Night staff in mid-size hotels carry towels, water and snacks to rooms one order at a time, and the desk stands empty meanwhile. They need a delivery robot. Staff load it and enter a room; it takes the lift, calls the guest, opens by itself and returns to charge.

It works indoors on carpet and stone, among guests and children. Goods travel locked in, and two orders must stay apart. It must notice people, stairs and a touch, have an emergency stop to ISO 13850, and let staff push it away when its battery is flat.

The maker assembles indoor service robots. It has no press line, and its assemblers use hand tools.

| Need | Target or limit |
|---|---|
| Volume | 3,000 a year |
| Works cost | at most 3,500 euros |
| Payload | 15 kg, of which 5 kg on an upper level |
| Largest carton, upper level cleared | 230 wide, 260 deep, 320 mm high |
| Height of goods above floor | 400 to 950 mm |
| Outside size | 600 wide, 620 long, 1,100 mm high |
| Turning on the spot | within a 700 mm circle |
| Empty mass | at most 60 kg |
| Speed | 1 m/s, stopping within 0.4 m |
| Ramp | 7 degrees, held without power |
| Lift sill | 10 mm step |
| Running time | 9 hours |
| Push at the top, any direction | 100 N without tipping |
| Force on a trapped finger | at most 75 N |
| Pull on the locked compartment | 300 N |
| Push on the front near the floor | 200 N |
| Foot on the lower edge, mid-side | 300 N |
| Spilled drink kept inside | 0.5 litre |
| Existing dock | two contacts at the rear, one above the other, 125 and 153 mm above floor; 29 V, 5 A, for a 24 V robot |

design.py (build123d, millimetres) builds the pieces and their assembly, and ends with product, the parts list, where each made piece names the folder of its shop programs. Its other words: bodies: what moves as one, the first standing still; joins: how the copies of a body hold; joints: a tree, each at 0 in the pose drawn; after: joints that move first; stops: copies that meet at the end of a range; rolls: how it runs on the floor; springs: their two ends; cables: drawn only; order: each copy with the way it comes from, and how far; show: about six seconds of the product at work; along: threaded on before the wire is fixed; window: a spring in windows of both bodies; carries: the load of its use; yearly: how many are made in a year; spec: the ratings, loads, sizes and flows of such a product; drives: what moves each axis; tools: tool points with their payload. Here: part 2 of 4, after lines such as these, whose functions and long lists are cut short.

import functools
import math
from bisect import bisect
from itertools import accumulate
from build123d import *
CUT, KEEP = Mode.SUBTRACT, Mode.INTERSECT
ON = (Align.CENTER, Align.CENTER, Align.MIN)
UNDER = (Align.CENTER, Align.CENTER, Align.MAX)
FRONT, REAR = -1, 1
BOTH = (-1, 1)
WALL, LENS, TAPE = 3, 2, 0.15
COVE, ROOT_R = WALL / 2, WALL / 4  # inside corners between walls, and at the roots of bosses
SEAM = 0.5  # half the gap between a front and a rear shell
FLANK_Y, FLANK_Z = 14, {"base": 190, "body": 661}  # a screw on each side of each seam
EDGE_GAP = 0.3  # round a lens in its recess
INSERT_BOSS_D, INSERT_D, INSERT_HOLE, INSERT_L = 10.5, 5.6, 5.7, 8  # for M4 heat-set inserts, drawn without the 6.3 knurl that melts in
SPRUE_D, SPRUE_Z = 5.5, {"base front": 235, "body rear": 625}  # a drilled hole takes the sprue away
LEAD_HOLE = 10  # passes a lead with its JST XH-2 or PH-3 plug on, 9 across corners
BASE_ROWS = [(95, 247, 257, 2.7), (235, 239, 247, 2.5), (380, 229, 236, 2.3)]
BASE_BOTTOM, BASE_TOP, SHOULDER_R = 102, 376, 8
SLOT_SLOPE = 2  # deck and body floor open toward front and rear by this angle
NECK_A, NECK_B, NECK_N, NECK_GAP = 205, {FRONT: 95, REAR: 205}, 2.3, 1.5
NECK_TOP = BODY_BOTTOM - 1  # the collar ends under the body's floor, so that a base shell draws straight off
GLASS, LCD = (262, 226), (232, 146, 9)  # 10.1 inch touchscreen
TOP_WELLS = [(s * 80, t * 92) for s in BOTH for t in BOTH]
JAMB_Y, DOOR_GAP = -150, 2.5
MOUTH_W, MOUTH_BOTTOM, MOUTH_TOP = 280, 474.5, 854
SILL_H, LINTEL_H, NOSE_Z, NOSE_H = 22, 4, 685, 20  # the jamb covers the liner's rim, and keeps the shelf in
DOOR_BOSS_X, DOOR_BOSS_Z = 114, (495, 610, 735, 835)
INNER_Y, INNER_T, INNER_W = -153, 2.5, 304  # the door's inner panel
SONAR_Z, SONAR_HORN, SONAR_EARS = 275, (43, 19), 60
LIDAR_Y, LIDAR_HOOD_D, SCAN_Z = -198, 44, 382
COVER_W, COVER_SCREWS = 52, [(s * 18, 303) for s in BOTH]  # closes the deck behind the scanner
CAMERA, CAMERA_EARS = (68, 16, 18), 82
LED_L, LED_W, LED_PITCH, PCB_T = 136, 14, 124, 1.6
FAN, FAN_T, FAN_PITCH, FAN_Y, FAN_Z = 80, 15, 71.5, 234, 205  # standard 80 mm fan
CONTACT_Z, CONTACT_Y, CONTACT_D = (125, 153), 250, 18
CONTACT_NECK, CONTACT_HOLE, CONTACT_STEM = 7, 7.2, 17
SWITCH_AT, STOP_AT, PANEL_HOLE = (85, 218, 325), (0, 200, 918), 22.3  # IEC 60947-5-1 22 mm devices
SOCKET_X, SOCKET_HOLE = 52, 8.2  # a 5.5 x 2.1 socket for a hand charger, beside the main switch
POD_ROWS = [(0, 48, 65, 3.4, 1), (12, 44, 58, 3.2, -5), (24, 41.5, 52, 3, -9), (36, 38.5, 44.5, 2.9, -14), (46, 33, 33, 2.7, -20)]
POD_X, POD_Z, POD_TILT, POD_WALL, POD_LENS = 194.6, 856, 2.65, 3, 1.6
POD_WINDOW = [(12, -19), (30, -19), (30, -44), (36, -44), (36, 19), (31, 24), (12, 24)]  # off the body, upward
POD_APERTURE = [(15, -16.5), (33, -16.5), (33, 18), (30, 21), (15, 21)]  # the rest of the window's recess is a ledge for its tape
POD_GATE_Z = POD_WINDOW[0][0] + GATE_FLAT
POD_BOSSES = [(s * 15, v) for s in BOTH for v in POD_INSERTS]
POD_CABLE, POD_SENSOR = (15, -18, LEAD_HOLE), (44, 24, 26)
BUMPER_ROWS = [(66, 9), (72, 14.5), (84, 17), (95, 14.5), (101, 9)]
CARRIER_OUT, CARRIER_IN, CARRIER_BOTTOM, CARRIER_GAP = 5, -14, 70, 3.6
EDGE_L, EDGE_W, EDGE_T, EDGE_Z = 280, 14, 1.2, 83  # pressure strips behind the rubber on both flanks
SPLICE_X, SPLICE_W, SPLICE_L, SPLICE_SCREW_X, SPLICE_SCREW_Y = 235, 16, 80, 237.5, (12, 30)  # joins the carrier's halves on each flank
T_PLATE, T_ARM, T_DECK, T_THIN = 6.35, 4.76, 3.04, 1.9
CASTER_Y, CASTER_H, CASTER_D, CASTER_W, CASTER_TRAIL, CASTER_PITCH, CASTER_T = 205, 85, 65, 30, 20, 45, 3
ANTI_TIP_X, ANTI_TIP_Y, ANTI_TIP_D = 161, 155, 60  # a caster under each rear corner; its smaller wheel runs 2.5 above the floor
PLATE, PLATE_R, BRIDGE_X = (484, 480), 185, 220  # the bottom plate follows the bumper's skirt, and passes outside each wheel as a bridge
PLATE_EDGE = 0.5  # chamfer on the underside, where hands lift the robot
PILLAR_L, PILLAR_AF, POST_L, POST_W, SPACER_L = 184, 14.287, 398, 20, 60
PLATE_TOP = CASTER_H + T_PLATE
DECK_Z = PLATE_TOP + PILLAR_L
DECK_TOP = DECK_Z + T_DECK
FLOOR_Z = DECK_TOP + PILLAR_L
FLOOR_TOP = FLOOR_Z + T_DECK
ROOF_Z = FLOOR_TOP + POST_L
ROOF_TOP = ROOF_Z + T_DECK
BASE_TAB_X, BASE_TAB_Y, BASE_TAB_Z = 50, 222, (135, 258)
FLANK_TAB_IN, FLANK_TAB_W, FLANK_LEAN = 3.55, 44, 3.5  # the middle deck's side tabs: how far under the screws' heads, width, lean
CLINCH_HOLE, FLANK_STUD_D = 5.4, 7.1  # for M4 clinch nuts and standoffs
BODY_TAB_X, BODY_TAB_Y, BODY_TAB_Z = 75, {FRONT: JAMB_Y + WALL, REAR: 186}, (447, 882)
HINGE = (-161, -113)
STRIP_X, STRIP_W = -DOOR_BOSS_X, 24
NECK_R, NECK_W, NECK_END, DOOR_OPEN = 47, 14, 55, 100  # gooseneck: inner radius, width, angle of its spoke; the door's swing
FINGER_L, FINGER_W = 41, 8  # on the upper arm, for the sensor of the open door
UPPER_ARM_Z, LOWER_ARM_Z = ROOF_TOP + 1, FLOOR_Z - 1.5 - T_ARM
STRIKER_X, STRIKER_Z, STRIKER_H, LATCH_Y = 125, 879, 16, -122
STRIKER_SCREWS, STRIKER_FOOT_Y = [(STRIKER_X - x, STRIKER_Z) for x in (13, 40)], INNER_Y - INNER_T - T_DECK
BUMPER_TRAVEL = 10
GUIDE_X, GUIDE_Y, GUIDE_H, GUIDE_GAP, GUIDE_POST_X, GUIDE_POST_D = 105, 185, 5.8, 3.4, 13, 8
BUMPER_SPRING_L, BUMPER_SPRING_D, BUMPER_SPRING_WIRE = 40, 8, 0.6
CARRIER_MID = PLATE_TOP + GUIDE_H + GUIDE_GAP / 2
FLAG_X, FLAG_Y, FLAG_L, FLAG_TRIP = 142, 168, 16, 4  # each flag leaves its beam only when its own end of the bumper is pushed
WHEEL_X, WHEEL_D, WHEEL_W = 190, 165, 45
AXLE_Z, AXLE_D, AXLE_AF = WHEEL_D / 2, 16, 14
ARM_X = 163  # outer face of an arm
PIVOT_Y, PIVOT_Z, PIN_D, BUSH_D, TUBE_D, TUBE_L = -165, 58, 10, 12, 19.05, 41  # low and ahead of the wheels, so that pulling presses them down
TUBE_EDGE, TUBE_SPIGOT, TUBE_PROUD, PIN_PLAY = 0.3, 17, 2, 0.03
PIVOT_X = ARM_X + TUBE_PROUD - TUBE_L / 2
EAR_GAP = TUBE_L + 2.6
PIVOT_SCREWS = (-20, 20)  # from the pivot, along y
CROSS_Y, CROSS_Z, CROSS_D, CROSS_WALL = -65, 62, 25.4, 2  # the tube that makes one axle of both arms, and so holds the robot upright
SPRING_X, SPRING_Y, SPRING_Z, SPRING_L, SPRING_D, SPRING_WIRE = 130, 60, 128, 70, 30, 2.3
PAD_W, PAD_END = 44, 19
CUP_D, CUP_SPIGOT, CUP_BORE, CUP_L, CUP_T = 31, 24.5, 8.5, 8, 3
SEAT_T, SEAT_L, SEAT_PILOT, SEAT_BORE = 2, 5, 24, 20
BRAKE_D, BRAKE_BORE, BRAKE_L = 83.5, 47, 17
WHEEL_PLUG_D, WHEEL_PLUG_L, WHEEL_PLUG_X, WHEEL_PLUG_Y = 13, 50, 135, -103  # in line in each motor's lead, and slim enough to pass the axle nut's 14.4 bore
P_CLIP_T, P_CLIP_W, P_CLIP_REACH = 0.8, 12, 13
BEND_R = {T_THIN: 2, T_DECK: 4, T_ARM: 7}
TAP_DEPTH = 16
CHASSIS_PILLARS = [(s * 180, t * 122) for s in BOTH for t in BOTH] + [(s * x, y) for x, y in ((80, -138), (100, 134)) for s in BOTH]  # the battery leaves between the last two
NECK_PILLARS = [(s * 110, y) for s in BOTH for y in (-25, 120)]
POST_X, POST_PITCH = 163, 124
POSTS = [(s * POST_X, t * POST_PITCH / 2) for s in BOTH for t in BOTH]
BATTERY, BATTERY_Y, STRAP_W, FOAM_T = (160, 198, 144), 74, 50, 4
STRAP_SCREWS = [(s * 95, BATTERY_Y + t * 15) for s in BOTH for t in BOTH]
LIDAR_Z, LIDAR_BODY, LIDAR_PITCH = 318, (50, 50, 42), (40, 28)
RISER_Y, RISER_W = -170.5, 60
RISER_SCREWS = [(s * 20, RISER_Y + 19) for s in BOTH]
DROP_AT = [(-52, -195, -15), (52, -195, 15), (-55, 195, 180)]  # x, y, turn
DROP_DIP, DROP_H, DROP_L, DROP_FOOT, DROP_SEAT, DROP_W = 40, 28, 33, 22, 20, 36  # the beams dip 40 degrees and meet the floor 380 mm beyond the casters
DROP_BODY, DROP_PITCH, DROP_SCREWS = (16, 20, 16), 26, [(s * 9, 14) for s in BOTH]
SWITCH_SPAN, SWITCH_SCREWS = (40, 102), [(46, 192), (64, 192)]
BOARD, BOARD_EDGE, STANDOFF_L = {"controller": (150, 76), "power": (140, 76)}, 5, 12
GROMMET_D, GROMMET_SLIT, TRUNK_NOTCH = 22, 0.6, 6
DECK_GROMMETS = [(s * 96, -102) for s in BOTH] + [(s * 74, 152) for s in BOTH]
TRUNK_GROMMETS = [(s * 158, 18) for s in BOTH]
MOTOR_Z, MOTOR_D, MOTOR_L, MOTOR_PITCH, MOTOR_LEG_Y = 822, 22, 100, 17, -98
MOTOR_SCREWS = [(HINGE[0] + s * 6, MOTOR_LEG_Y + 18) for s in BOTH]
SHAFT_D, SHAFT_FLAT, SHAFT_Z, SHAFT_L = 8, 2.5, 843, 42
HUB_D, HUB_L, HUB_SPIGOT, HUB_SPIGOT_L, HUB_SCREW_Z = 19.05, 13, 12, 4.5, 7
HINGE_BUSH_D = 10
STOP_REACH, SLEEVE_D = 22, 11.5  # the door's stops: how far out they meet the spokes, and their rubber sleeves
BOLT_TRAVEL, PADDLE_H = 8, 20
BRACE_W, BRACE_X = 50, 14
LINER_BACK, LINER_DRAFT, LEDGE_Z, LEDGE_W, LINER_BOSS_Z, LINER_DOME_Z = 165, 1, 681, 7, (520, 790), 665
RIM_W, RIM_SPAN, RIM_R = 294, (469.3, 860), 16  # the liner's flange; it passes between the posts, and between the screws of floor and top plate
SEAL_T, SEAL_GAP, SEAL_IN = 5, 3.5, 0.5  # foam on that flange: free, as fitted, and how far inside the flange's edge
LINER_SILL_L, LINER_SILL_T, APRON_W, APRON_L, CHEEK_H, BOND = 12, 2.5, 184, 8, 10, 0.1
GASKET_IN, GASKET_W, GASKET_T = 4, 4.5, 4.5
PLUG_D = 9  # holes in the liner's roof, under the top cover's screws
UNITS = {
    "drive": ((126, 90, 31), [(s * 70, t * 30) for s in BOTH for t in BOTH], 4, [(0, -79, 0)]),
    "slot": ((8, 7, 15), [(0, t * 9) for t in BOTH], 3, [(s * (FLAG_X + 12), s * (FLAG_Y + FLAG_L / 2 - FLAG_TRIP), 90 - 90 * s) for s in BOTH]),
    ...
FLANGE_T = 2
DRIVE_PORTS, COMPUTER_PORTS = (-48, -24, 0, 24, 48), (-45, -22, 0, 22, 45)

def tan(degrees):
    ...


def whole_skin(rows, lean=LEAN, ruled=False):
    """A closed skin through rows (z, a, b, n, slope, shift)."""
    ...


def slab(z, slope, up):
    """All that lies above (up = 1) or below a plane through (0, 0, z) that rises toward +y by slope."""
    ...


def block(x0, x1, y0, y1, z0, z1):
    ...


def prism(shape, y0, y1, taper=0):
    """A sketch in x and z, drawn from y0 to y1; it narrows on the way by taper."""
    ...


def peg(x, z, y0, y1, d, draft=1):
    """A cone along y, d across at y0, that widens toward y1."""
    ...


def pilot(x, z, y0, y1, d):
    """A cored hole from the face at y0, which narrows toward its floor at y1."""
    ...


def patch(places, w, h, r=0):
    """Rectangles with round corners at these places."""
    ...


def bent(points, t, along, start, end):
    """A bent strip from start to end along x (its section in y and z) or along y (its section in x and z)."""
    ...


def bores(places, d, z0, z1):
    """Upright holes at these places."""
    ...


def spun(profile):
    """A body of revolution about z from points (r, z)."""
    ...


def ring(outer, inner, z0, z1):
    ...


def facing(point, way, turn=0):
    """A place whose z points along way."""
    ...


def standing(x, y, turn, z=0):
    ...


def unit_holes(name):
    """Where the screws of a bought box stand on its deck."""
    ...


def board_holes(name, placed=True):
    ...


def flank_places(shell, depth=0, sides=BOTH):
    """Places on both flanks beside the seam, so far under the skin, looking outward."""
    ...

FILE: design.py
@functools.cache
def pod_form(inset):
    """A pod, with z away from the body and y upward. Its long upper slope asks less inset than its sides."""
    tip = POD_ROWS[-1][0]
    rows = [(h - inset * (0.3 + 0.7 * h / tip), a - inset * 0.95, b - inset * 0.7, n, 0, shift + inset * 0.2) for h, a, b, n, shift in POD_ROWS]
    return whole_skin(rows, lean=0)


def pod_way(s, outline, grow=0):
    """An outline in the pod's front or rear face, drawn outward with draft."""
    with BuildPart() as way:
        with BuildSketch(Plane.YZ.offset(s * 60)) as sketch:
            Polygon(*[(v, h) for h, v in outline[::-1]], align=None)
            offset(amount=0.4 + grow, kind=Kind.INTERSECTION)
            fillet(sketch.vertices(), 1.5)
        extrude(amount=-s * 37, taper=1)
    return way.part


def pod_seat(s):
    """A window's recess, and the aperture in its floor."""
    return pod_way(s, POD_WINDOW, EDGE_GAP) - pod_form(POD_LENS + TAPE) + pod_way(s, POD_APERTURE)


def pod_shell():
    with BuildPart() as bosses:
        with Locations(*POD_BOSSES):
            Cone(INSERT_BOSS_D / 2, INSERT_BOSS_D / 2 + 50 * tan(0.55), 50, align=ON)
        add(slab(POD_ROWS[-1][0] - 1, 0, 1), mode=CUT)
    with BuildPart() as pod:
        add(pod_form(0))
        add(pod_form(POD_WALL), mode=CUT)
        add(bosses.part)
        depth = POD_ROWS[-1][0] - POD_WALL
        with Locations(*POD_BOSSES):
            Cone(INSERT_HOLE / 2, INSERT_HOLE / 2 - depth * tan(0.55), depth, align=ON, mode=CUT)
    return pod.part


def make_side_pod():
    with BuildPart() as pod:
        add(pod_shell())
        add([pod_seat(s) for s in BOTH], mode=CUT)
    return pod.part


def pod_window(s):
    with BuildPart() as window:
        add(pod_form(0))
        add(pod_way(s, POD_WINDOW), mode=KEEP)
        add(pod_form(POD_LENS), mode=CUT)
        add(slab(POD_GATE_Z, 0, -1), mode=CUT)
    return window.part


def make_pod_window_a():
    return pod_window(1)


def make_pod_window_b():
    return pod_window(-1)


# ---------------------------------------------------------------- bumper

def ring_form(rows, ruled=False):
    """A skin through rows (z, how far it stands out of the base)."""
    _, a, b, n = BASE_ROWS[0]
    return whole_skin([(z, a + out, b + out, n) for z, out in rows], ruled=ruled)


def skirt_form(out, z0, z1):
    """The carrier's drafted skirt, so far outside its outer face."""
    return ring_form([(z, CARRIER_OUT + out + (CARRIER_MID - z) * tan(2)) for z in (z0, z1)])


def make_bumper():
    low = BUMPER_ROWS[0][0] - 1
    with BuildPart() as rebates:  # for the pressure strips
        with BuildSketch(Plane.XY.offset(low - 1)):
            Rectangle(600, EDGE_L + 6)
        extrude(amount=EDGE_Z + EDGE_W / 2 + 2 - low, taper=2)
        add(skirt_form(EDGE_T + TAPE, low, CARRIER_MID), mode=KEEP)
    with BuildPart() as rubber:
        add(ring_form(BUMPER_ROWS))
        add(skirt_form(TAPE, low, BUMPER_ROWS[-1][0] + 1), mode=CUT)
        add(rebates.part, mode=CUT)
    return rubber.part


def make_edge_strip():
    """A bought membrane switch on the right flank, between carrier and rubber.."""
    with BuildPart() as strip:
        add(skirt_form(EDGE_T + 0.05, CARRIER_BOTTOM, CARRIER_MID))
        add(block(0, 300, -EDGE_L / 2, EDGE_L / 2, EDGE_Z - EDGE_W / 2, EDGE_Z + EDGE_W / 2), mode=KEEP)
        add(skirt_form(0.05, CARRIER_BOTTOM, CARRIER_MID), mode=CUT)
    return strip.part


GUIDES = [(s * GUIDE_X, t * GUIDE_Y) for s in BOTH for t in BOTH]
SPLICE_SCREWS = [(s * SPLICE_SCREW_X, t * y) for s in BOTH for t in BOTH for y in SPLICE_SCREW_Y]
SPLICE_HOLES = [(x - SPLICE_X, y) for x, y in SPLICE_SCREWS if x > 0]


def make_bumper_carrier():
    """The front half."""
    top, under = CARRIER_MID + WALL / 2, CARRIER_MID - WALL / 2
    with BuildPart() as window:
        add(ring_form([(under - 1, CARRIER_IN), (top + 1, CARRIER_IN)]))
        with BuildSketch(Plane.XY.offset(under - 2)):  # four lugs with flared roots, and a flag for each sensor
            for x, y in GUIDES:
                s, t = math.copysign(1, x), math.copysign(1, y)
                with Locations((x, y + t * 20)):
                    RectangleRounded(46, 96, 4)
                Polygon(*[(x + s * u, y + t * v) for u, v in ((-23, 25), (23, 10), (55, 30), (23, 65), (-53, 65))], align=None)
            with Locations(*[(s * (FLAG_X - 10), s * FLAG_Y) for s in BOTH]):
                RectangleRounded(24, FLAG_L, 1.5)
        extrude(amount=WALL + 4, mode=CUT)
    with BuildPart() as room:
        add(skirt_form(-WALL, CARRIER_BOTTOM - 1, under))
        add(block(-300, 300, -SEAM, 300, 0, 200), mode=CUT)
        fillet(room.faces().sort_by(Axis.Z)[-1].edges().sort_by(Axis.Y)[0], COVE)
    with BuildPart() as carrier:
        add(skirt_form(0, CARRIER_BOTTOM, top))
        add(room.part, mode=CUT)
        add(window.part, mode=CUT)
        with BuildSketch(Plane.XY.offset(under)):
            with Locations(*GUIDES):
                RectangleRounded(BUMPER_SPRING_D + 0.8, BUMPER_SPRING_L, 0.4)
                with Locations(*[(s * GUIDE_POST_X, 0) for s in BOTH]):
                    SlotCenterToCenter(2 * BUMPER_TRAVEL, GUIDE_POST_D + 1.2, rotation=90)
            with Locations(*SPLICE_SCREWS):
                Circle(1.7)
        extrude(amount=WALL, mode=CUT)
        add(block(-300, 300, -CARRIER_GAP / 2, 300, 0, 200), mode=CUT)
    return carrier.part


def make_bumper_splice():
    """Lies under the flanges of both carrier halves, 1.2 above the bottom plate's bridge, which takes a foot's load from it.."""
    with BuildPart() as splice:
        with BuildSketch():
            RectangleRounded(SPLICE_W, SPLICE_L, 3)
            with Locations(*SPLICE_HOLES):
                Circle(1.5, mode=CUT)
        extrude(amount=T_ARM)
    return splice.part


def make_bumper_guide():
    """Half of a guide: z = 0 slides on the carrier, the trough holds the spring.."""
    posts, plate = [(s * GUIDE_POST_X, 0) for s in BOTH], 2.4
    with BuildPart() as guide:
        with BuildSketch():
            RectangleRounded(42, BUMPER_SPRING_L + 14, 4)
        extrude(amount=GUIDE_H, taper=1)
        with BuildSketch(Plane.XY.offset(GUIDE_H)):
            RectangleRounded(38.4, BUMPER_SPRING_L + 10.4, 2.2)
        extrude(amount=plate - GUIDE_H, taper=1, mode=CUT)
        with BuildSketch(Plane.XY.offset(plate)):
            RectangleRounded(BUMPER_SPRING_D + 2, BUMPER_SPRING_L + 4, 1.5)
        extrude(amount=2, taper=3)
        with Locations(*[(x, y, -GUIDE_GAP / 2) for x, y in posts]):
            Cylinder(GUIDE_POST_D / 2, GUIDE_GAP / 2 + 0.5, align=ON)
        with Locations(*[(x, y, plate) for x, y in posts]):
            Cone(GUIDE_POST_D / 2, GUIDE_POST_D / 2 - 0.1, GUIDE_H - plate, align=ON)
        add(bores(posts, 4.5, -GUIDE_GAP, GUIDE_H), mode=CUT)
        with Locations((0, 0, -GUIDE_GAP / 2)):
            Cylinder(BUMPER_SPRING_D / 2 + 0.2, BUMPER_SPRING_L, rotation=(90, 0, 0), mode=CUT)
    return guide.part


# ---------------------------------------------------------------- chassis

CASTER_SCREWS = [(s * CASTER_PITCH / 2, side * CASTER_Y + t * CASTER_PITCH / 2) for side in BOTH for s in BOTH for t in BOTH]
ANTI_TIPS = [(s * ANTI_TIP_X, ANTI_TIP_Y) for s in BOTH]
ANTI_TIP_SCREWS = [tuple((standing(*place, 45) * Pos(s * CASTER_PITCH / 2, t * CASTER_PITCH / 2)).position)[:2] for place in ANTI_TIPS for s in BOTH for t in BOTH]
P_CLIP_SCREWS = [(s * (WHEEL_PLUG_X - P_CLIP_REACH), WHEEL_PLUG_Y) for s in BOTH]
BRACKET_SCREWS = [(s * CASTER_PITCH, side * (BASE_TAB_Y - 19)) for side in BOTH for s in BOTH]
PIVOT_HOLES = [(s * PIVOT_X, PIVOT_Y + y) for s in BOTH for y in PIVOT_SCREWS]
GUIDE_SCREWS = [(x + s * GUIDE_POST_X, y) for x, y in GUIDES for s in BOTH]
SPRING_POSTS = [(s * SPRING_X, SPRING_Y) for s in BOTH]
DOOR_STOP = tuple((standing(*HINGE, NECK_END - DOOR_OPEN) * Pos(STOP_REACH, -(NECK_W + SLEEVE_D) / 2)).position)[:2]

# Tapped holes: thread and places
PLATE_TAPS = [(8, SPRING_POSTS), (6, PIVOT_HOLES + CASTER_SCREWS + ANTI_TIP_SCREWS + BRACKET_SCREWS),
              (4, GUIDE_SCREWS + STRAP_SCREWS + P_CLIP_SCREWS + unit_holes("drive")), (3, unit_holes("slot"))]
DECK_UNITS = ("computer", "relay", "contactor", "imu", "speaker")
DROP_FEET = [tuple((standing(*place) * Pos(*hole)).position)[:2] for place in DROP_AT for hole in DROP_SCREWS]
DECK_TAPS = [(3, RISER_SCREWS + DROP_FEET + [hole for name in DECK_UNITS for hole in unit_holes(name)]), (4, SWITCH_SCREWS)]
ROOF_TAPS = [(3, unit_holes("radio") + unit_holes("end"))]


def make_bottom_plate():
    """Its edge stops a flank of the bumper that is pushed in, well short of the wheel."""
    window = [(BRIDGE_X, -92), (152, -92), (152, -26), (108, -26), (108, 26), (152, 26), (152, 89), (BRIDGE_X, 89)]
    with BuildPart() as plate:
        with BuildSketch() as outline:
            RectangleRounded(*PLATE, PLATE_R)
            for s in BOTH:  # room for wheel, arm and axle nut; the spring pad passes here on its way in
                Polygon(*[(s * x, y) for x, y in window[::-s]], align=None, mode=CUT)
            fillet(outline.vertices().filter_by(lambda v: abs(v.Y) < 95 and abs(v.X) < BRIDGE_X + 1), 4)
            for d, holes in PLATE_TAPS:
                with Locations(*holes):
                    Circle(d / 2, mode=CUT)
        extrude(amount=T_PLATE)
        chamfer(plate.faces().sort_by(Axis.Z)[0].edges(), PLATE_EDGE)
        add(bores(CHASSIS_PILLARS, 6.6, 0, T_PLATE), mode=CUT)
    return plate.part


def tab(side, y, root, up, length, x0, x1):
    """A flange on a deck whose underside is z = 0: it leaves the edge at root and turns up or down, its outer face at y."""
    z = 0 if up > 0 else T_DECK
    line = [(side * (root - 2), z), (side * y, z), (side * y, z + up * length)]
    return bent(line[::side * up], T_DECK, "x", x0, x1)


def make_middle_deck():
    with BuildPart() as deck:
        with BuildSketch():
            RectangleRounded(440, 424, 170)
            for holes, d in ((CHASSIS_PILLARS + NECK_PILLARS, 6.6), (DECK_GROMMETS, GROMMET_D), (board_holes("controller") + board_holes("power"), 4.2),
                             *((p, d) for d, p in DECK_TAPS)):
                with Locations(*holes):
                    Circle(d / 2, mode=CUT)
        extrude(amount=T_DECK)
        for side in BOTH:
            for x in (-BASE_TAB_X, BASE_TAB_X):
                add(tab(side, BASE_TAB_Y, 210, -1, 30, x - 12, x + 12))
                add(peg(x, BASE_TAB_Z[1] - DECK_Z, side * BASE_TAB_Y, side * (BASE_TAB_Y - T_DECK), CLINCH_HOLE, 0), mode=CUT)
        tab_x, _, tab_z = flank_places("base", FLANK_TAB_IN)[-1].position
        drop = DECK_TOP - tab_z
        for s in BOTH:  # side tabs, which lean with the shells
            line = [(218, T_DECK), *[(tab_x + (h - drop) * tan(FLANK_LEAN), T_DECK - h) for h in (0, drop + 10)]]
            add(bent([(s * x, z) for x, z in line[::-s]], T_DECK, "y", -FLANK_TAB_W / 2, FLANK_TAB_W / 2))
        with Locations(*[Pos(0, 0, -DECK_Z) * place for place in flank_places("base", FLANK_TAB_IN)]):
            Cylinder(CLINCH_HOLE / 2, 4 * T_DECK, mode=CUT)
    return deck.part


def tapped_end(z, way):
    """A blind M6 hole in the end of a bar."""
    return Pos(0, 0, z) * Rot(90 - 90 * way, 0, 0) * spun([(0, 0), (3, 0), (3, TAP_DEPTH), (2.5, TAP_DEPTH), (2.5, TAP_DEPTH + 4), (0, TAP_DEPTH + 5.5)])


def make_pillar():
    with BuildPart() as pillar:
        with BuildSketch():
            RegularPolygon(PILLAR_AF / 2, 6, major_radius=False)
        extrude(amount=PILLAR_L)
        add([tapped_end(0, 1), tapped_end(PILLAR_L, -1)], mode=CUT)
    return pillar.part


# One side of the 20 x 20 profile with its 6 mm T-slot, anticlockwise
POST_SIDE = [(10, -9.2), (10, -3.1), (8.2, -3.1), (8.2, -5.5), (6.6, -5.5), (4.4, -3.1), (4.4, 3.1), (6.6, 5.5), (8.2, 5.5), (8.2, 3.1), (10, 3.1), (10, 9.2)]
POST_OUTLINE = [(x * c - y * s, x * s + y * c) for c, s in ((1, 0), (0, 1), (-1, 0), (0, -1)) for x, y in POST_SIDE]


def make_post():
    with BuildPart() as post:
        with BuildSketch():
            Polygon(*POST_OUTLINE, align=None)
        extrude(amount=POST_L)
        add([tapped_end(0, 1), tapped_end(POST_L, -1)], mode=CUT)
    return post.part


def flange_holes(side):
    """The places along x of the clinch nuts in a front or rear flange of cargo floor and top plate."""
    return [s * x for x in ((BODY_TAB_X, BRACE_X) if side == REAR else (BODY_TAB_X,)) for s in BOTH]


def upper_deck(up, tab_z, holes):
    """Cargo floor and top plate: one outline, with a flange toward each shell."""
    half = [(134, -138), (141, -145), (158, -145), (174, -120), (174, 112), (122, 176)]
    with BuildPart() as deck:
        with BuildSketch() as outline:
            Polygon(*half, *[(-x, y) for x, y in half[::-1]], align=None)
            fillet(outline.vertices(), 8)
            for places, d in ((POSTS, 6.6), (TRUNK_GROMMETS, GROMMET_D), ([HINGE], HINGE_BUSH_D), ([DOOR_STOP], 5.3), *holes):
                with Locations(*places):
                    Circle(d / 2, mode=CUT)
            with Locations(*[(x + math.copysign(GROMMET_D / 2, x), y) for x, y in TRUNK_GROMMETS]):  # the leads are laid in from the side, with their plugs on
                Rectangle(GROMMET_D, TRUNK_NOTCH, mode=CUT)
        extrude(amount=T_DECK)
        for side, root in ((FRONT, -half[0][1]), (REAR, half[-1][1])):
            y = BODY_TAB_Y[side]
            add(tab(side, abs(y), root, up, 27, -88, 88))
            add([peg(x, tab_z, y, y - side * T_DECK, CLINCH_HOLE, 0) for x in flange_holes(side)], mode=CUT)
    return deck.part


def make_cargo_floor():
    return upper_deck(-1, BODY_TAB_Z[0] - FLOOR_Z, [(NECK_PILLARS, 6.6)])


def make_top_plate():
    return upper_deck(1, BODY_TAB_Z[1] - ROOF_Z, [(MOTOR_SCREWS + TOP_WELLS, 4.5), (unit_holes("latch"), CLINCH_HOLE), *((p, d) for d, p in ROOF_TAPS)])


def make_back_brace():
    """Ties cargo floor and top plate together, and carries the liner's back."""
    low, high = BODY_TAB_Z
    with BuildPart() as brace:
        with BuildSketch():
            with Locations((0, (high - low) / 2)):
                RectangleRounded(BRACE_W, high - low + 16, 4)
            with Locations(*[(s * BRACE_X, z - low) for s in BOTH for z in BODY_TAB_Z], *[(0, z - low) for z in LINER_BOSS_Z]):
                Circle(2.25, mode=CUT)
            with Locations((0, SPRUE_Z["body rear"] - low)):
                Circle(CLINCH_HOLE / 2, mode=CUT)
            with Locations((0, LINER_DOME_Z - low)):  # clears the liner's gate
                Circle(4, mode=CUT)
        extrude(amount=T_DECK)
    return brace.part


def make_shell_bracket():
    """Holds the foot of a base shell. Its origin is the middle of its outer corner."""
    height = BASE_TAB_Z[0] - PLATE_TOP
    with BuildPart() as bracket:
        add(bent([(-30, 0), (0, 0), (0, height + 9)], T_DECK, "x", -BASE_TAB_X - 10, BASE_TAB_X + 10))
        add(bores([(x, y - BASE_TAB_Y) for x, y in BRACKET_SCREWS if y > 0], 6.6, 0, T_DECK), mode=CUT)
        add([peg(s * BASE_TAB_X, height, 0, -T_DECK, CLINCH_HOLE, 0) for s in BOTH], mode=CUT)
    return bracket.part


def make_battery_tray():
    """With the strap and the rear shell bracket unscrewed, the battery lifts over the low lip and leaves to the rear."""
    half = BATTERY[1] / 2 + BEND_R[T_THIN] + T_THIN
    with BuildPart() as tray:
        add(bent([(-half, 10), (-half, 0), (half, 0), (half, 10)], T_THIN, "x", -BATTERY[0] / 2, BATTERY[0] / 2))
        with BuildSketch():  # ears under the strap's feet
            RectangleRounded(206, STRAP_W, 3)
        extrude(amount=T_THIN)
        add(bores([(x, y - BATTERY_Y) for x, y in STRAP_SCREWS], 4.5, 0, T_THIN), mode=CUT)
    return tray.part


def make_battery_strap():
    side, top = BATTERY[0] / 2 + 1, BATTERY[2] + FOAM_T - 1
    with BuildPart() as strap:
        add(bent([(-103, 0), (-side, 0), (-side, top), (side, top), (side, 0), (103, 0)], T_THIN, "y", -STRAP_W / 2, STRAP_W / 2))
        add(bores([(x, y - BATTERY_Y) for x, y in STRAP_SCREWS], 4.5, 0, T_THIN), mode=CUT)
    return strap.part


def make_battery_pad():
    with BuildPart() as pad:
        with BuildSketch():
            RectangleRounded(BATTERY[0] - 20, STRAP_W - 4, 4)
        extrude(amount=FOAM_T)
    return pad.part


LIDAR_HOLES = [(s * LIDAR_PITCH[0] / 2, t * LIDAR_PITCH[1] / 2) for s in BOTH for t in BOTH]


def make_scanner_bracket():
    """Its origin lies on the deck, under the scanner's axis."""
    leg, top = RISER_Y - LIDAR_Y, LIDAR_Z - DECK_TOP - T_DECK
    with BuildPart() as bracket:
        add(bent([(-LIDAR_BODY[1] / 2, top), (leg, top), (leg, 0), (leg + 27, 0)], T_DECK, "x", -RISER_W / 2, RISER_W / 2))
        add(bores(LIDAR_HOLES, 3.4, top, top + T_DECK) + bores([(x, y - LIDAR_Y) for x, y in RISER_SCREWS], 3.4, 0, T_DECK), mode=CUT)
        add([peg(x, z - DECK_TOP, leg, leg + T_DECK, 3, 0) for x, z in COVER_SCREWS], mode=CUT)
    return bracket.part


COVER_Y = RISER_Y + T_DECK


def make_scanner_cover():
    """Stays on the scanner's bracket, and lies flush in the slot of the front shell's deck and collar. The scanner's leads pass its window."""
    back, slope = -NECK_B[FRONT], tan(SLOT_SLOPE)
    line = [(back, NECK_TOP - back * slope), *[(y, BASE_TOP + y * slope) for y in (back, COVER_Y)], (COVER_Y, COVER_SCREWS[0][1] - 7)]
    with BuildPart() as cover:
        add(bent(line, T_THIN, "x", -COVER_W / 2, COVER_W / 2))
        add(prism(patch([(0, LIDAR_Z + 25)], 38, 32, 3), COVER_Y, COVER_Y + T_THIN), mode=CUT)
        add([peg(x, z, COVER_Y, COVER_Y + T_THIN, 3.4, 0) for x, z in COVER_SCREWS], mode=CUT)
    return cover.part


DROP_FACE = Pos(0, 0, DROP_H) * Rot(90 + DROP_DIP, 0, 0) * Pos(0, DROP_SEAT, 0)  # the sensor's seat on its bracket; z is the beam


def make_drop_bracket():
    """Leans forward, so that its sensor sees the floor far ahead. Its origin is the foot of its front face."""
    tip = (DROP_L * -math.sin(math.radians(DROP_DIP)), DROP_H + DROP_L * math.cos(math.radians(DROP_DIP)))
    with BuildPart() as bracket:
        add(bent([tip, (0, DROP_H), (0, 0), (DROP_FOOT, 0)], T_THIN, "x", -DROP_W / 2, DROP_W / 2))
        add(bores(DROP_SCREWS, 3.4, 0, T_THIN), mode=CUT)
        add([DROP_FACE * hole for hole in bores([(s * DROP_PITCH / 2, 0) for s in BOTH], 3, -T_THIN, 0) + bores([(0, 0)], LEAD_HOLE, -T_THIN, 0)], mode=CUT)
    return bracket.part


def make_switch_bracket():
    """Carries main switch and charging socket. Its origin lies on the deck, in its outer face."""
    x, y, height = *SWITCH_AT[:2], SWITCH_AT[2] - DECK_TOP
    with BuildPart() as bracket:
        add(bent([(-34, 0), (0, 0), (0, height + 17)], T_DECK, "x", *SWITCH_SPAN))
        add(bores([(u, v - y) for u, v in SWITCH_SCREWS], 4.5, 0, T_DECK), mode=CUT)
        add([peg(u, height, 0, -T_DECK, d, 0) for u, d in ((x, PANEL_HOLE), (SOCKET_X, SOCKET_HOLE))], mode=CUT)
    return bracket.part


def make_flank_strap():
    """Bridges two posts; the body shells are screwed to its two standoffs."""
    with BuildPart() as strap:
        with BuildSketch():
            RectangleRounded(POST_PITCH + POST_W, POST_W, 3)
            for x, d in ((POST_PITCH / 2, 3.4), (FLANK_Y, FLANK_STUD_D)):
                with Locations(*[(s * x, 0) for s in BOTH]):
                    Circle(d / 2, mode=CUT)
        extrude(amount=T_DECK)
    return strap.part


# ---------------------------------------------------------------- suspension

PAD_Z = SPRING_Z - SEAT_T

def arm(s):
    """The right (s = 1) or left arm of the swing axle. Its origin is the pivot, on its outer face."""
    axle, pad_y, pad_z = (-PIVOT_Y, AXLE_Z - PIVOT_Z), SPRING_Y - PIVOT_Y, PAD_Z - PIVOT_Z
    root, post, end = pad_z - T_ARM - BEND_R[T_ARM] - 5, s * (SPRING_X - ARM_X), pad_y + PAD_W / 2
    with BuildPart() as part:
        with BuildSketch(Plane.YZ) as cheek:
            Polygon((end, root), (axle[0] - 15, root), (65, 17), (-17, 17), (-17, -17), (110, -15), (axle[0] + 22, 4), (end, 34), align=None)
            fillet(cheek.vertices().filter_by(lambda v: (Vector(v) - Vector(end, root)).length > 1), 10)
            Circle(TUBE_SPIGOT / 2 + 0.1, mode=CUT)
            with Locations((CROSS_Y - PIVOT_Y, CROSS_Z - PIVOT_Z)):
                Circle(CROSS_D / 2 + 0.15, mode=CUT)
        extrude(amount=-s * T_ARM)
        with BuildSketch(Plane.YZ):  # dropout for the hub motor's 16 mm axle with flats: the wheel comes out downward, with its lead and nut on
            with Locations(axle):
                Circle(AXLE_D / 2 + 0.1)
                Rectangle(AXLE_AF + 0.2, AXLE_D + 2, mode=KEEP)
                Rectangle(AXLE_AF + 0.2, AXLE_D, align=(Align.CENTER, Align.MAX))
                with Locations((0, -AXLE_D)):  # lead-in
                    Trapezoid(AXLE_AF + 0.2 + 2 * AXLE_D * tan(10), AXLE_D, 80, align=(Align.CENTER, Align.MAX))
        extrude(amount=-s * T_ARM, mode=CUT)
        add(bent([(0, root - 2), (0, pad_z), (post - s * PAD_END, pad_z)][::s], T_ARM, "y", end - PAD_W, end))
        add(bores([(post, pad_y)], SEAT_PILOT + 0.2, pad_z - T_ARM, pad_z), mode=CUT)
    return part.part


def make_arm_left():
    return arm(-1)


def make_arm_right():
    return arm(1)


def make_cross_tube():
    """Welded into both arms in a jig that holds the pivots in line and the wheels parallel."""
    return ring(CROSS_D, CROSS_D - 2 * CROSS_WALL, -ARM_X, ARM_X)


TUBE_SHOULDER = TUBE_L - TUBE_PROUD - T_ARM


def make_pivot_tube():
    """Its shoulder squares it on the arm."""
    r, spigot, bore, edge = TUBE_D / 2, TUBE_SPIGOT / 2, BUSH_D / 2, TUBE_EDGE
    return spun([(bore + edge, 0), (r - edge, 0), (r, edge), (r, TUBE_SHOULDER), (spigot, TUBE_SHOULDER), (spigot, TUBE_L - edge), (spigot - edge, TUBE_L),
                 (bore + edge, TUBE_L), (bore, TUBE_L - edge), (bore, edge)])


def make_pivot_bracket():
    """Drawn upside down: it hangs under the bottom plate. Its slots are close along y, and let it follow the axle along x."""
    half, height, length = EAR_GAP / 2 + T_DECK, CASTER_H - PIVOT_Z, PIVOT_SCREWS[1] + 8
    with BuildPart() as bracket:
        add(bent([(-half, height + 12), (-half, 0), (half, 0), (half, height + 12)], T_DECK, "y", -length, length))
        fillet(bracket.edges().filter_by(Axis.X).group_by(Axis.Z)[-1], 22)
        with BuildSketch():
            with Locations(*[(0, y) for y in PIVOT_SCREWS]):
                SlotOverall(8, 6.2)
        extrude(amount=T_DECK, mode=CUT)
        with Locations((0, 0, height)):
            Cylinder(PIN_D / 2, 2 * half, rotation=(0, 90, 0), mode=CUT)
    return bracket.part


def pin_profile(d, grip, groove_d, groove_w, head_d):
    """A headed pin from its head (z below 0) to its tip, with a groove for a DIN 6799 clip: points (r, z)."""
    r, tip = (d - PIN_PLAY) / 2, grip + groove_w + 2.5
    return [(0, -2), (head_d / 2, -2), (head_d / 2, 0), (r, 0), (r, grip), (groove_d / 2, grip), (groove_d / 2, grip + groove_w), (r, grip + groove_w), (r, tip - 0.8), (r - 0.8, tip), (0, tip)]


PIVOT_PIN = (PIN_D, EAR_GAP + 2 * T_DECK + 0.6, 8, 1.05, 12.5)
HINGE_PIN = (SHAFT_D, FLOOR_TOP + 1.2 - LOWER_ARM_Z + 0.4, 6, 0.75, 10.8)


def make_pivot_pin():
    return spun(pin_profile(*PIVOT_PIN))


def make_spring_cup():
    r, spigot, bore = CUP_D / 2, CUP_SPIGOT / 2, CUP_BORE / 2
    return spun([(bore, -CUP_L), (spigot - 1, -CUP_L), (spigot, 1 - CUP_L), (spigot, 0), (r, 0), (r, CUP_T), (bore, CUP_T)])


SEAT_PROFILE = [(SEAT_BORE / 2, -SEAT_T - T_ARM + 0.2), (SEAT_PILOT / 2, -SEAT_T - T_ARM + 0.2), (SEAT_PILOT / 2, -SEAT_T), (CUP_D / 2, -SEAT_T), (CUP_D / 2, 0),
                (CUP_SPIGOT / 2, 0), (CUP_SPIGOT / 2, SEAT_L - 1), (CUP_SPIGOT / 2 - 1, SEAT_L), (SEAT_BORE / 2, SEAT_L)]


def make_spring_seat():
    """Centres the spring on the arm's pad; its bore lets the pad swing 5 mm either way round the bolt."""
    return spun(SEAT_PROFILE)


def make_wheel_spring():
    return ring(SPRING_D, SPRING_D - 2 * SPRING_WIRE, 0, SPRING_L)


def make_bumper_spring():
    return ring(BUMPER_SPRING_D, BUMPER_SPRING_D - 2 * BUMPER_SPRING_WIRE, 0, BUMPER_SPRING_L)


# ---------------------------------------------------------------- door mechanism and cargo room

def gooseneck(driven):
    """A hinge arm about its pivot: hub, spoke, arc and the root that leads into the bend."""
    root, left = INNER_Y + T_ARM + BEND_R[T_ARM] - HINGE[1], STRIP_X - STRIP_W / 2 - HINGE[0]
    with BuildSketch() as sketch:
        Circle(NECK_R + NECK_W)
        with Locations((left, root)):
            Rectangle(STRIP_W, 22, align=Align.MIN)
        Circle(NECK_R, mode=CUT)
        with Locations(Rot(0, 0, NECK_END)):
            with Locations((0, NECK_W / 2)):
                Rectangle(200, 100, align=(Align.CENTER, Align.MIN), mode=CUT)
        with Locations((0, root)):
            Rectangle(200, 100, align=(Align.CENTER, Align.MAX), mode=CUT)
        Rectangle(100, 200, align=(Align.MAX, Align.CENTER), mode=CUT)
        with Locations(Rot(0, 0, NECK_END)):
            Rectangle(NECK_R + 2, NECK_W, align=(Align.MIN, Align.CENTER))
        Circle(HUB_D / 2 + 3.5 if driven else 9.5)
        Circle((HUB_SPIGOT if driven else SHAFT_D) / 2 + 0.1, mode=CUT)
        if driven:
            with Locations(Rot(0, 0, NECK_END) * Pos(NECK_R + NECK_W - FINGER_W / 2, FINGER_L / 2)):
                SlotCenterToCenter(FINGER_L, FINGER_W, rotation=90)
    return sketch.sketch


def make_door_hinge():
    """One strip behind the door with an arm at each end. Its origin is the hinge line, under the lower arm."""
    back, x, top = INNER_Y - HINGE[1], STRIP_X - HINGE[0], UPPER_ARM_Z + T_ARM - LOWER_ARM_Z
    root = back + T_ARM + BEND_R[T_ARM]
    with BuildPart() as hinge:
        add(bent([(root + 1, top), (back, top), (back, 0), (root + 1, 0)], T_ARM, "x", x - STRIP_W / 2, x + STRIP_W / 2))
        add(block(0, 100, root, 0, 0, top), mode=CUT)
        extrude(gooseneck(False), T_ARM, dir=(0, 0, 1))
        extrude(Pos(0, 0, top - T_ARM) * gooseneck(True), T_ARM, dir=(0, 0, 1))
        add([peg(x, z - LOWER_ARM_Z, back, back + T_ARM, 4.8, 0) for z in DOOR_BOSS_Z], mode=CUT)
    return hinge.part


def make_hinge_pin():
    return spun(pin_profile(*HINGE_PIN))


HUB_Z = UPPER_ARM_Z + T_ARM
HUB_SCREWS = [((1, 0, 0), SHAFT_FLAT), ((0, -1, 0), (SHAFT_D - PIN_PLAY) / 2)]  # the way that each looks, and where its tip bears


def make_door_hub():
    """Welded into the upper arm. Two set screws, one of them on the flat, lock it to the shaft without play."""
    r, spigot, bore = HUB_D / 2, HUB_SPIGOT / 2, SHAFT_D / 2
    with BuildPart() as hub:
        add(spun([(bore + 0.3, -HUB_SPIGOT_L), (spigot - 0.3, -HUB_SPIGOT_L), (spigot, 0.3 - HUB_SPIGOT_L), (spigot, 0), (r, 0), (r, HUB_L), (bore, HUB_L), (bore, 0.3 - HUB_SPIGOT_L)]))
        with Locations(*[facing((0, 0, HUB_SCREW_Z), way) for way, _ in HUB_SCREWS]):
            Cylinder(2, HUB_D, align=ON, mode=CUT)
    return hub.part


SHAFT_FLATS = [(0, 12), (SHAFT_L - 12, SHAFT_L)]  # for the set screws of clutch and hub


def make_door_shaft():
    r = (SHAFT_D - PIN_PLAY) / 2
    with BuildPart() as shaft:
        add(spun([(0, 0), (r - 0.5, 0), (r, 0.5), (r, SHAFT_L - 0.5), (r - 0.5, SHAFT_L), (0, SHAFT_L)]))
        add([block(SHAFT_FLAT, r + 1, -r, r, z0, z1) for z0, z1 in SHAFT_FLATS], mode=CUT)
    return shaft.part


def make_motor_bracket():
    """Hangs under the top plate. Its origin is the middle of the motor's face."""
    leg, top, half = MOTOR_LEG_Y - HINGE[1] + T_DECK, ROOF_Z - MOTOR_Z - T_DECK, 13
    with BuildPart() as bracket:
        add(bent([(-half, 0), (leg, 0), (leg, top), (leg + 22, top)], T_DECK, "x", -half, half))
        fillet(bracket.edges().filter_by(Axis.Z).group_by(Axis.Y)[0], half - 1)
        add(bores([(0, 0)], 7, 0, T_DECK) + bores([(s * MOTOR_PITCH / 2, 0) for s in BOTH], 3.4, 0, T_DECK), mode=CUT)
        add(bores([(x - HINGE[0], y - HINGE[1]) for x, y in MOTOR_SCREWS], CLINCH_HOLE, top, top + T_DECK), mode=CUT)
    return bracket.part


def make_striker():
    """Its foot is clamped on two bosses of the door's skin, its tongue reaches the latch. The origin is on the bolt's line."""
    foot, half = STRIKER_FOOT_Y - LATCH_Y, T_DECK / 2
    with BuildPart() as striker:
        add(Rot(-90, 0, 0) * bent([(-47, foot), (half, foot), (half, 16)], T_DECK, "y", -STRIKER_H / 2, STRIKER_H / 2))
        fillet(striker.edges().filter_by(Axis.X).group_by(Axis.Y)[-1], 4)
        add(block(-T_DECK, T_DECK, -5.2, 4.3, -5, 5), mode=CUT)  # 0.3 behind the bolt, 1 above and below
        add([peg(x - STRIKER_X, 0, foot, foot + T_DECK, 4.5, 0) for x, _ in STRIKER_SCREWS], mode=CUT)
    return striker.part


LINER_Y = JAMB_Y + WALL + SEAL_GAP
LINER_R = 11  # of its inside corners
ROOF_PLUGS = [Pos(x, y, MOUTH_TOP - (y - LINER_Y) * tan(LINER_DRAFT)) * Rot(-LINER_DRAFT, 0, 0) for x, y in TOP_WELLS]


def liner_form(inset):
    """A drafted box with a step in each side for the shelf."""
    x, low, high, step = MOUTH_W / 2 + WALL - inset, MOUTH_BOTTOM - WALL + inset, MOUTH_TOP + WALL - inset, LEDGE_Z - WALL + inset
    half = [(x - LEDGE_W, low), (x - LEDGE_W, step), (x, step), (x, high)]

    def step_edges():
        return form.edges().filter_by(lambda e: e.length > MOUTH_W and abs(e.center().Z - step) < LEDGE_W).sort_by(lambda e: abs(e.center().X))

    with BuildSketch() as section:
        Polygon(*half, *[(-u, v) for u, v in half[::-1]], align=None)
        fillet(section.vertices().filter_by(lambda v: abs(v.Y - step) > 1), LINER_R + WALL - inset)
    with BuildPart() as form:
        add(prism(section.sketch, LINER_Y, LINER_BACK - inset, LINER_DRAFT))
        fillet(step_edges()[:2], COVE)
        fillet(step_edges()[-2:] + form.faces().sort_by(Axis.Y)[-1].edges(), COVE + WALL - inset)
        add(peg(0, LINER_DOME_Z, BODY_TAB_Y[REAR] - inset, LINER_BACK - inset - 1, 22 - 2 * inset, 12))
    return form.part


def rim_shape(inset):
    low, high = RIM_SPAN
    return patch([(0, (low + high) / 2)], RIM_W - 2 * inset, high - low - 2 * inset, RIM_R - inset)


def liner_moulding():
    with BuildPart() as liner:
        add(liner_form(0))
        add(prism(rim_shape(0), LINER_Y, LINER_Y + WALL, LINER_DRAFT))
        fillet(liner.faces().filter_by(Plane.XZ).sort_by(Axis.Y)[1].inner_wires()[0].edges(), COVE)
        add([peg(0, z, BODY_TAB_Y[REAR], LINER_BACK - 1, INSERT_BOSS_D, 0.6) for z in LINER_BOSS_Z])
        add(liner_form(WALL), mode=CUT)
        add([pilot(0, z, BODY_TAB_Y[REAR], LINER_BACK, INSERT_HOLE) for z in LINER_BOSS_Z], mode=CUT)
    return liner.part


def make_cargo_liner():
    with BuildPart() as liner:
        add(liner_moulding())
        with Locations(*ROOF_PLUGS):
            Cylinder(PLUG_D / 2, 4 * WALL, mode=CUT)
    return liner.part


def make_liner_seal():
    """Soft EPDM foam, 5 kPa, on the liner's flange. The back brace presses it by 30 % against the jamb, with 30 N."""
    with BuildPart() as seal:
        add(prism(rim_shape(SEAL_IN), LINER_Y, LINER_Y - SEAL_T))
        add(prism(rim_shape(SEAL_IN + GASKET_W), LINER_Y, LINER_Y - SEAL_T), mode=CUT)
    return seal.part


APRON_Z = MOUTH_BOTTOM + SILL_H + 0.5 + LINER_SILL_T


def sill_form(inset):
    """Follows the liner's floor and sides: a weir between two cheeks."""
    inside = BOND + inset
    with BuildSketch() as section:
        with Locations((0, MOUTH_BOTTOM + inside)):
            RectangleRounded(MOUTH_W - 2 * (LEDGE_W + inside), 100, LINER_R - inside, align=(Align.CENTER, Align.MIN))
        for w, z in ((APRON_W + 2 * inset, APRON_Z), (MOUTH_W, APRON_Z + CHEEK_H)):
            with Locations((0, z - inset)):
                Rectangle(w, 100, align=(Align.CENTER, Align.MIN), mode=CUT)
    with BuildPart() as form:
        add(prism(section.sketch, LINER_Y, LINER_Y + LINER_SILL_L - inset, LINER_DRAFT))
        if inset:  # the outside stays square, and so leaves no crevice at the bond
            fillet(form.faces().sort_by(Axis.Y)[-1].edges(), LINER_SILL_T / 2)
    return form.part


def make_liner_sill():
    """Solvent-bonded into the liner's mouth, it makes a tub of 1.7 litres, and of 0.55 on a 7 degree ramp. More runs over the apron to the outside of the jamb, clear of the hinge's notch."""
    with BuildPart() as sill:
        add(sill_form(0))
        add(sill_form(LINER_SILL_T), mode=CUT)
        add(prism(patch([(0, APRON_Z - LINER_SILL_T / 2)], APRON_W, LINER_SILL_T), LINER_Y, LINER_Y - APRON_L, LINER_DRAFT))
    return sill.part


def make_shelf():
    """Lies on the liner's steps; its front edge is turned up. The origin is under that edge."""
    half, depth = MOUTH_W / 2 - 1.5, LINER_BACK - LINER_Y - 14
    with BuildPart() as shelf:
        add(bent([(0, 16), (0, 0), (12, 0)], T_THIN, "x", -half, half))
        with BuildSketch() as plan:
            Polygon((-half, 10), (half, 10), (half, 12), (half - depth * tan(LINER_DRAFT), depth), (depth * tan(LINER_DRAFT) - half, depth), (-half, 12), align=None)
            fillet(plan.vertices().group_by(Axis.Y)[-1], 6)
        extrude(amount=T_THIN)
    return shelf.part


CONTACT_SHOULDER = WALL - 0.1
CONTACT_PROFILE = [(0, -CONTACT_STEM), (2, -CONTACT_STEM), (2.5, 0.5 - CONTACT_STEM), (2.5, -CONTACT_SHOULDER - 2), (1.9, -CONTACT_SHOULDER - 2), (1.9, -CONTACT_SHOULDER),
                   (CONTACT_NECK / 2, -CONTACT_SHOULDER), (CONTACT_NECK / 2, 0), (CONTACT_D / 2, 0), (CONTACT_D / 2, 5), (CONTACT_D / 2 - 1, 6), (0, 6)]
CONTACT_STACK = dict(zip(("washer", "nut", "terminal", "spring", "lock nut"), accumulate((WALL, 1, 4.7, 0.8, 0.5))))  # depth of each under the head


def make_charging_contact():
    """A brass button with an M5 stem. The first nut stops on its shoulder, and the terminal lies between two nuts: no plastic is in the current's joint."""
    return spun(CONTACT_PROFILE)


# ---------------------------------------------------------------- circuit boards

def bare_board(size, holes):
    with BuildPart() as board:
        with BuildSketch():
            RectangleRounded(*size, 2)
            with Locations(*holes):
                Circle(1.6, mode=CUT)
        extrude(amount=PCB_T)
    return board.part


LED_HOLES = [(s * LED_PITCH / 2, 0) for s in BOTH]


def make_led_board():
    return bare_board((LED_L, LED_W), LED_HOLES)


def make_controller_board():
    return bare_board(BOARD["controller"], board_holes("controller", False))


def make_power_board():
    return bare_board(BOARD["power"], board_holes("power", False))


# ---------------------------------------------------------------- bought units

def make_hub_stator():
    """Axle and wound stator of a 6.5 inch hub servo."""
    shoulder = ARM_X - WHEEL_X
    with BuildPart() as stator:
        add(spun([(0, 19), (8.48, 19), (8.48, 9), (13, 9), (13, 8), (42.5, 8), (42.5, 14), (56, 14), (56, -14), (42.5, -14), (42.5, 3), (13, 3), (13, -9), (8.48, -9),
                  (8.48, -23.5), (12, -23.5), (12, shoulder), (AXLE_D / 2, shoulder), (AXLE_D / 2, shoulder - 17), (3.5, shoulder - 17), (3.5, -12), (0, -12)]))
        add([block(s * AXLE_AF / 2, s * AXLE_D, -AXLE_D, AXLE_D, shoulder, shoulder - 18) for s in BOTH], mode=CUT)
        with PolarLocations(50, 27):  # winding slots
            Box(13, 2.5, 30, mode=CUT)
    return stator.part


def make_hub_brake():
    """Coil, springs and armature of the spring-applied brake, on the stator's web.."""
    return ring(BRAKE_D, BRAKE_BORE, 3 - BRAKE_L, 3)


def make_brake_disc():
    """The lining on the rotor's inner cover, drawn released.."""
    return ring(BRAKE_D - 2, BRAKE_BORE + 2, -17, 2.8 - BRAKE_L)


def make_hub_rotor():
    """Rim with magnets and two side covers.."""
    half = WHEEL_W / 2
    with BuildPart() as rotor:
        add(spun([(0, half), (24, half), (30, half - 2), (60, half - 2), (62, half), (67, half), (67, -half), (62, -half), (60, 2 - half), (30, 2 - half), (24, -half),
                  (9, -half), (9, -19), (17.5, -19), (17.5, -9.5), (21, -9.5), (23, -17), (56.5, -17), (56.5, 17), (23, 17), (21, 9.5), (17.5, 9.5), (17.5, 19), (12, 19), (12, 20), (0, 20)]))
    return rotor.part


def make_hub_bearing():
    """Both rings are drawn as one."""
    return ring(35, 17, 0, 9.8)


def make_tyre():
    with BuildPart() as tyre:
        add(ring(WHEEL_D, 134, -WHEEL_W / 2, WHEEL_W / 2))
        fillet(tyre.edges().filter_by(GeomType.CIRCLE).group_by(SortBy.RADIUS)[-1], 9)
        add([ring(WHEEL_D + 1, WHEEL_D - 4, z - 1, z + 1) for z in (-7, 7)], mode=CUT)
    return tyre.part


def make_caster_plate():
    """z = 0 is the face that is bolted on."""
    with BuildPart() as plate:
        with BuildSketch():
            RectangleRounded(60, 60, 6)
            with GridLocations(CASTER_PITCH, CASTER_PITCH, 2, 2):
                Circle(3.3, mode=CUT)
        extrude(amount=-CASTER_T)
        add(spun([(0, -CASTER_T), (22, -CASTER_T), (22, -7), (5, -7), (5, -13.1), (9, -13.1), (9, -15), (0, -15)]))
    return plate.part


def make_caster_fork():
    axle, inner = CASTER_D / 2 - CASTER_H, CASTER_W / 2 + 1
    with BuildPart() as fork:
        add(ring(50, 10.1, -13, -7.05))
        for s in BOTH:
            with BuildSketch(Plane.YZ.offset(s * inner)) as leg:
                Polygon((-16, -12), (CASTER_TRAIL - 9, axle - 9), (CASTER_TRAIL + 11, axle - 9), (14, -12), align=None)
                fillet(leg.vertices().group_by(Axis.Y)[0], 7)
            extrude(amount=s * 2.5)
        with Locations((0, CASTER_TRAIL, axle)):  # riveted axle
            Cylinder(3.97, 2 * inner + 5, rotation=(0, 90, 0))
            with Locations(*[(s * (inner + 3), 0, 0) for s in BOTH]):
                Cylinder(5.5, 1, rotation=(0, 90, 0))
    return fork.part


def make_caster_wheel(d=CASTER_D):
    with BuildPart() as wheel:
        add(ring(d, 8, -CASTER_W / 2, CASTER_W / 2))
        fillet(wheel.edges().filter_by(GeomType.CIRCLE).group_by(SortBy.RADIUS)[-1], 4)
        add(ring(16, 8, -CASTER_W / 2 - 0.8, CASTER_W / 2 + 0.8))
        add([ring(48, 20, s * 9, s * 16) for s in BOTH], mode=CUT)
    return wheel.part


def make_wheel_plug():
    """Plug and socket, mated, along z."""
    r, half = WHEEL_PLUG_D / 2, WHEEL_PLUG_L / 2
    return spun([(0, -half), (r - 2, -half), (r, 8 - half), (r, half - 8), (r - 2, half), (0, half)])


def make_p_clip():
    """Its loop lies along y, and its foot points to -x."""
    outer = WHEEL_PLUG_D + 2 * P_CLIP_T
    with BuildPart() as clip:
        add([peg(0, outer / 2, -P_CLIP_W / 2, P_CLIP_W / 2, outer, 0), block(-P_CLIP_REACH - 5, 0, -P_CLIP_W / 2, P_CLIP_W / 2, 0, 2 * P_CLIP_T)])
        add([peg(0, outer / 2, -P_CLIP_W, P_CLIP_W, WHEEL_PLUG_D, 0), *bores([(-P_CLIP_REACH, 0)], 4.5, 0, 2 * P_CLIP_T)], mode=CUT)
    return clip.part


def make_battery():
    with BuildPart() as pack:
        Box(*BATTERY, align=ON)
        fillet(pack.edges().filter_by(Axis.Z) + pack.edges().group_by(Axis.Z)[-1], 5)
    return pack.part


def boxed(name, fins=0, sockets=()):
    """A bought box on a screwed flange, with cooling fins and sockets (x, side, z, width) in its front or rear face.."""
    (w, d, h), holes, screw, _ = UNITS[name]
    rim = screw + 1
    xs, ys = [x for x, _ in holes], [y for _, y in holes]
    with BuildPart() as unit:
        Box(w, d, h, align=ON)
        fillet(unit.edges().filter_by(Axis.Z), min(w, d) / 16)
        add(block(min(min(xs) - rim, -w / 2), max(max(xs) + rim, w / 2), min(min(ys) - rim, -d / 2), max(max(ys) + rim, d / 2), 0, FLANGE_T))
        add(bores(holes, screw * 1.125, 0, FLANGE_T), mode=CUT)
        if fins:
            with Locations((0, 0, h)):
                with GridLocations((w - 14) / fins, 0, fins, 1):
                    Box((w - 14) / fins / 2, d, 6, align=UNDER, mode=CUT)
        for x, side, z, width in sockets:
            with Locations((x, side * d / 2, z)):
                Box(width, 8, 8, mode=CUT)
    return unit.part


def make_wheel_drive():
    return boxed("drive", 12, [(x, FRONT, 13, 18) for x in DRIVE_PORTS])


def make_computer():
    return boxed("computer", 14, [(x, side, 20, 14) for x in COMPUTER_PORTS for side in BOTH])


def make_speaker():
    with BuildPart() as speaker:
        add(boxed("speaker"))
        add(peg(0, 48, -10, -14, 30, 45), mode=CUT)
    return speaker.part


def make_slot_sensor():
    """Its jaws reach toward -x, round the carrier's flag."""
    with BuildPart() as sensor:
        add(boxed("slot"))
        add([block(-17, -3, -3, 3, z0, z1) for z0, z1 in ((0, 5), (10, 15))])
        add(block(-8, -3, -3, 3, 0, 15))
    return sensor.part


def make_drop_sensor():
    """It looks along z; its plug is in its back."""
    with BuildPart() as sensor:
        Box(*DROP_BODY, align=ON)
        fillet(sensor.edges().filter_by(Axis.Z), 1)
        Box(DROP_PITCH + 8, DROP_BODY[1], FLANGE_T, align=ON)
        add(bores([(s * DROP_PITCH / 2, 0) for s in BOTH], 3.4, 0, FLANGE_T) + bores([(0, 0)], 9, DROP_BODY[2] - 1, DROP_BODY[2]), mode=CUT)
    return sensor.part


def make_latch():
    with BuildPart() as latch:
        add(boxed("latch"))
        add(block(-8, 22, -4.05, 4.05, STRIKER_Z - ROOF_TOP - 4.05, STRIKER_Z - ROOF_TOP + 4.05), mode=CUT)
        add(block(-BOLT_TRAVEL, 4.1, -3.1, 3.1, STRIKER_Z - ROOF_TOP, 30), mode=CUT)
    return latch.part


def make_latch_bolt():
    """Bevelled toward the door, so that the striker pushes it in. A screwdriver through the top cover levers its paddle back."""
    with BuildPart() as bolt:
        with BuildSketch():
            Polygon((BOLT_TRAVEL - 8, -4), (25.5, -4), (33, 3), (33, 4), (BOLT_TRAVEL - 8, 4), align=None)
        extrude(amount=4, both=True)
        add(block(0, 4, -3, 3, 0, PADDLE_H))
    return bolt.part


def make_scanner():
    """A laser scanner whose head stands in the slot at the waist."""
    h = LIDAR_BODY[2]
    with BuildPart() as scanner:
        Box(*LIDAR_BODY, align=ON)
        fillet(scanner.edges().filter_by(Axis.Z), 4)
        r, top = LIDAR_HOOD_D / 2, SCAN_Z - LIDAR_Z + 8
        add(spun([(0, h), (r, h), (r, h + 11), (r - 3.5, top - 1), (r - 4.5, top), (0, top)]))
        add(bores(LIDAR_HOLES, 3, 0, 8), mode=CUT)
    return scanner.part


def eared(body, pitch):
    """A sensor that looks along z, with two ears that are screwed against z = 0."""
    with BuildPart() as sensor:
        with BuildSketch():
            SlotCenterToCenter(pitch, 9)
            with GridLocations(pitch, 0, 2, 1):
                Circle(1.7, mode=CUT)
        extrude(amount=-2.5)
        add(body)
    return sensor.part


def make_depth_camera():
    with BuildPart() as body:
        with BuildSketch(Plane.XY.offset(6)):
            RectangleRounded(*CAMERA[:2], 4)
        extrude(amount=-CAMERA[2])
        add(bores([(x, 0) for x in (-22, -6, 8, 22)], 7, 5, 6), mode=CUT)
    return eared(body.part, CAMERA_EARS)


def make_sonar():
    """An ultrasonic sensor in an oval horn."""
    with BuildPart() as body:
        with BuildSketch(Plane.XY.offset(-2.5)):
            Ellipse(SONAR_HORN[0] / 2, SONAR_HORN[1] / 2)
        extrude(amount=16.5)
        with BuildSketch(Plane.XY.offset(14)):
            Ellipse(SONAR_HORN[0] / 2 - 2, SONAR_HORN[1] / 2 - 1.5)
        with BuildSketch(Plane.XY.offset(9)):
            Ellipse(8, 7.2)
        loft(mode=CUT)
        add(bores([(0, 0)], 14, 7, 9.5), mode=CUT)
    return eared(body.part, SONAR_EARS)


def make_transducer():
    with BuildPart() as can:
        Cylinder(7, 4, align=ON)
    return can.part


def make_pod_sensor():
    with BuildPart() as sensor:
        Box(*POD_SENSOR, align=UNDER)
        with Locations((0, 6.5, -15)):
            Cylinder(4.5, 58, rotation=(0, 90, 0))
    return sensor.part


def make_touchscreen():
    with BuildPart() as screen:
        with BuildSketch():
            RectangleRounded(*GLASS, 24)
        extrude(amount=LENS)
        Box(*LCD, align=UNDER)
        with Locations((0, 0, LENS)):  # edge of the display
            Box(LCD[0] - 14, LCD[1] - 10, 0.2, align=UNDER, mode=CUT)
    return screen.part


def make_fan():
    with BuildPart() as fan:
        with BuildSketch():
            RectangleRounded(FAN, FAN, 4)
            Circle(38, mode=CUT)
            Circle(15)
            with PolarLocations(26.5, 7):
                Rectangle(28, 7, rotation=15)
            with GridLocations(FAN_PITCH, FAN_PITCH, 2, 2):
                Circle(1.7, mode=CUT)
        extrude(amount=-FAN_T)
    return fan.part
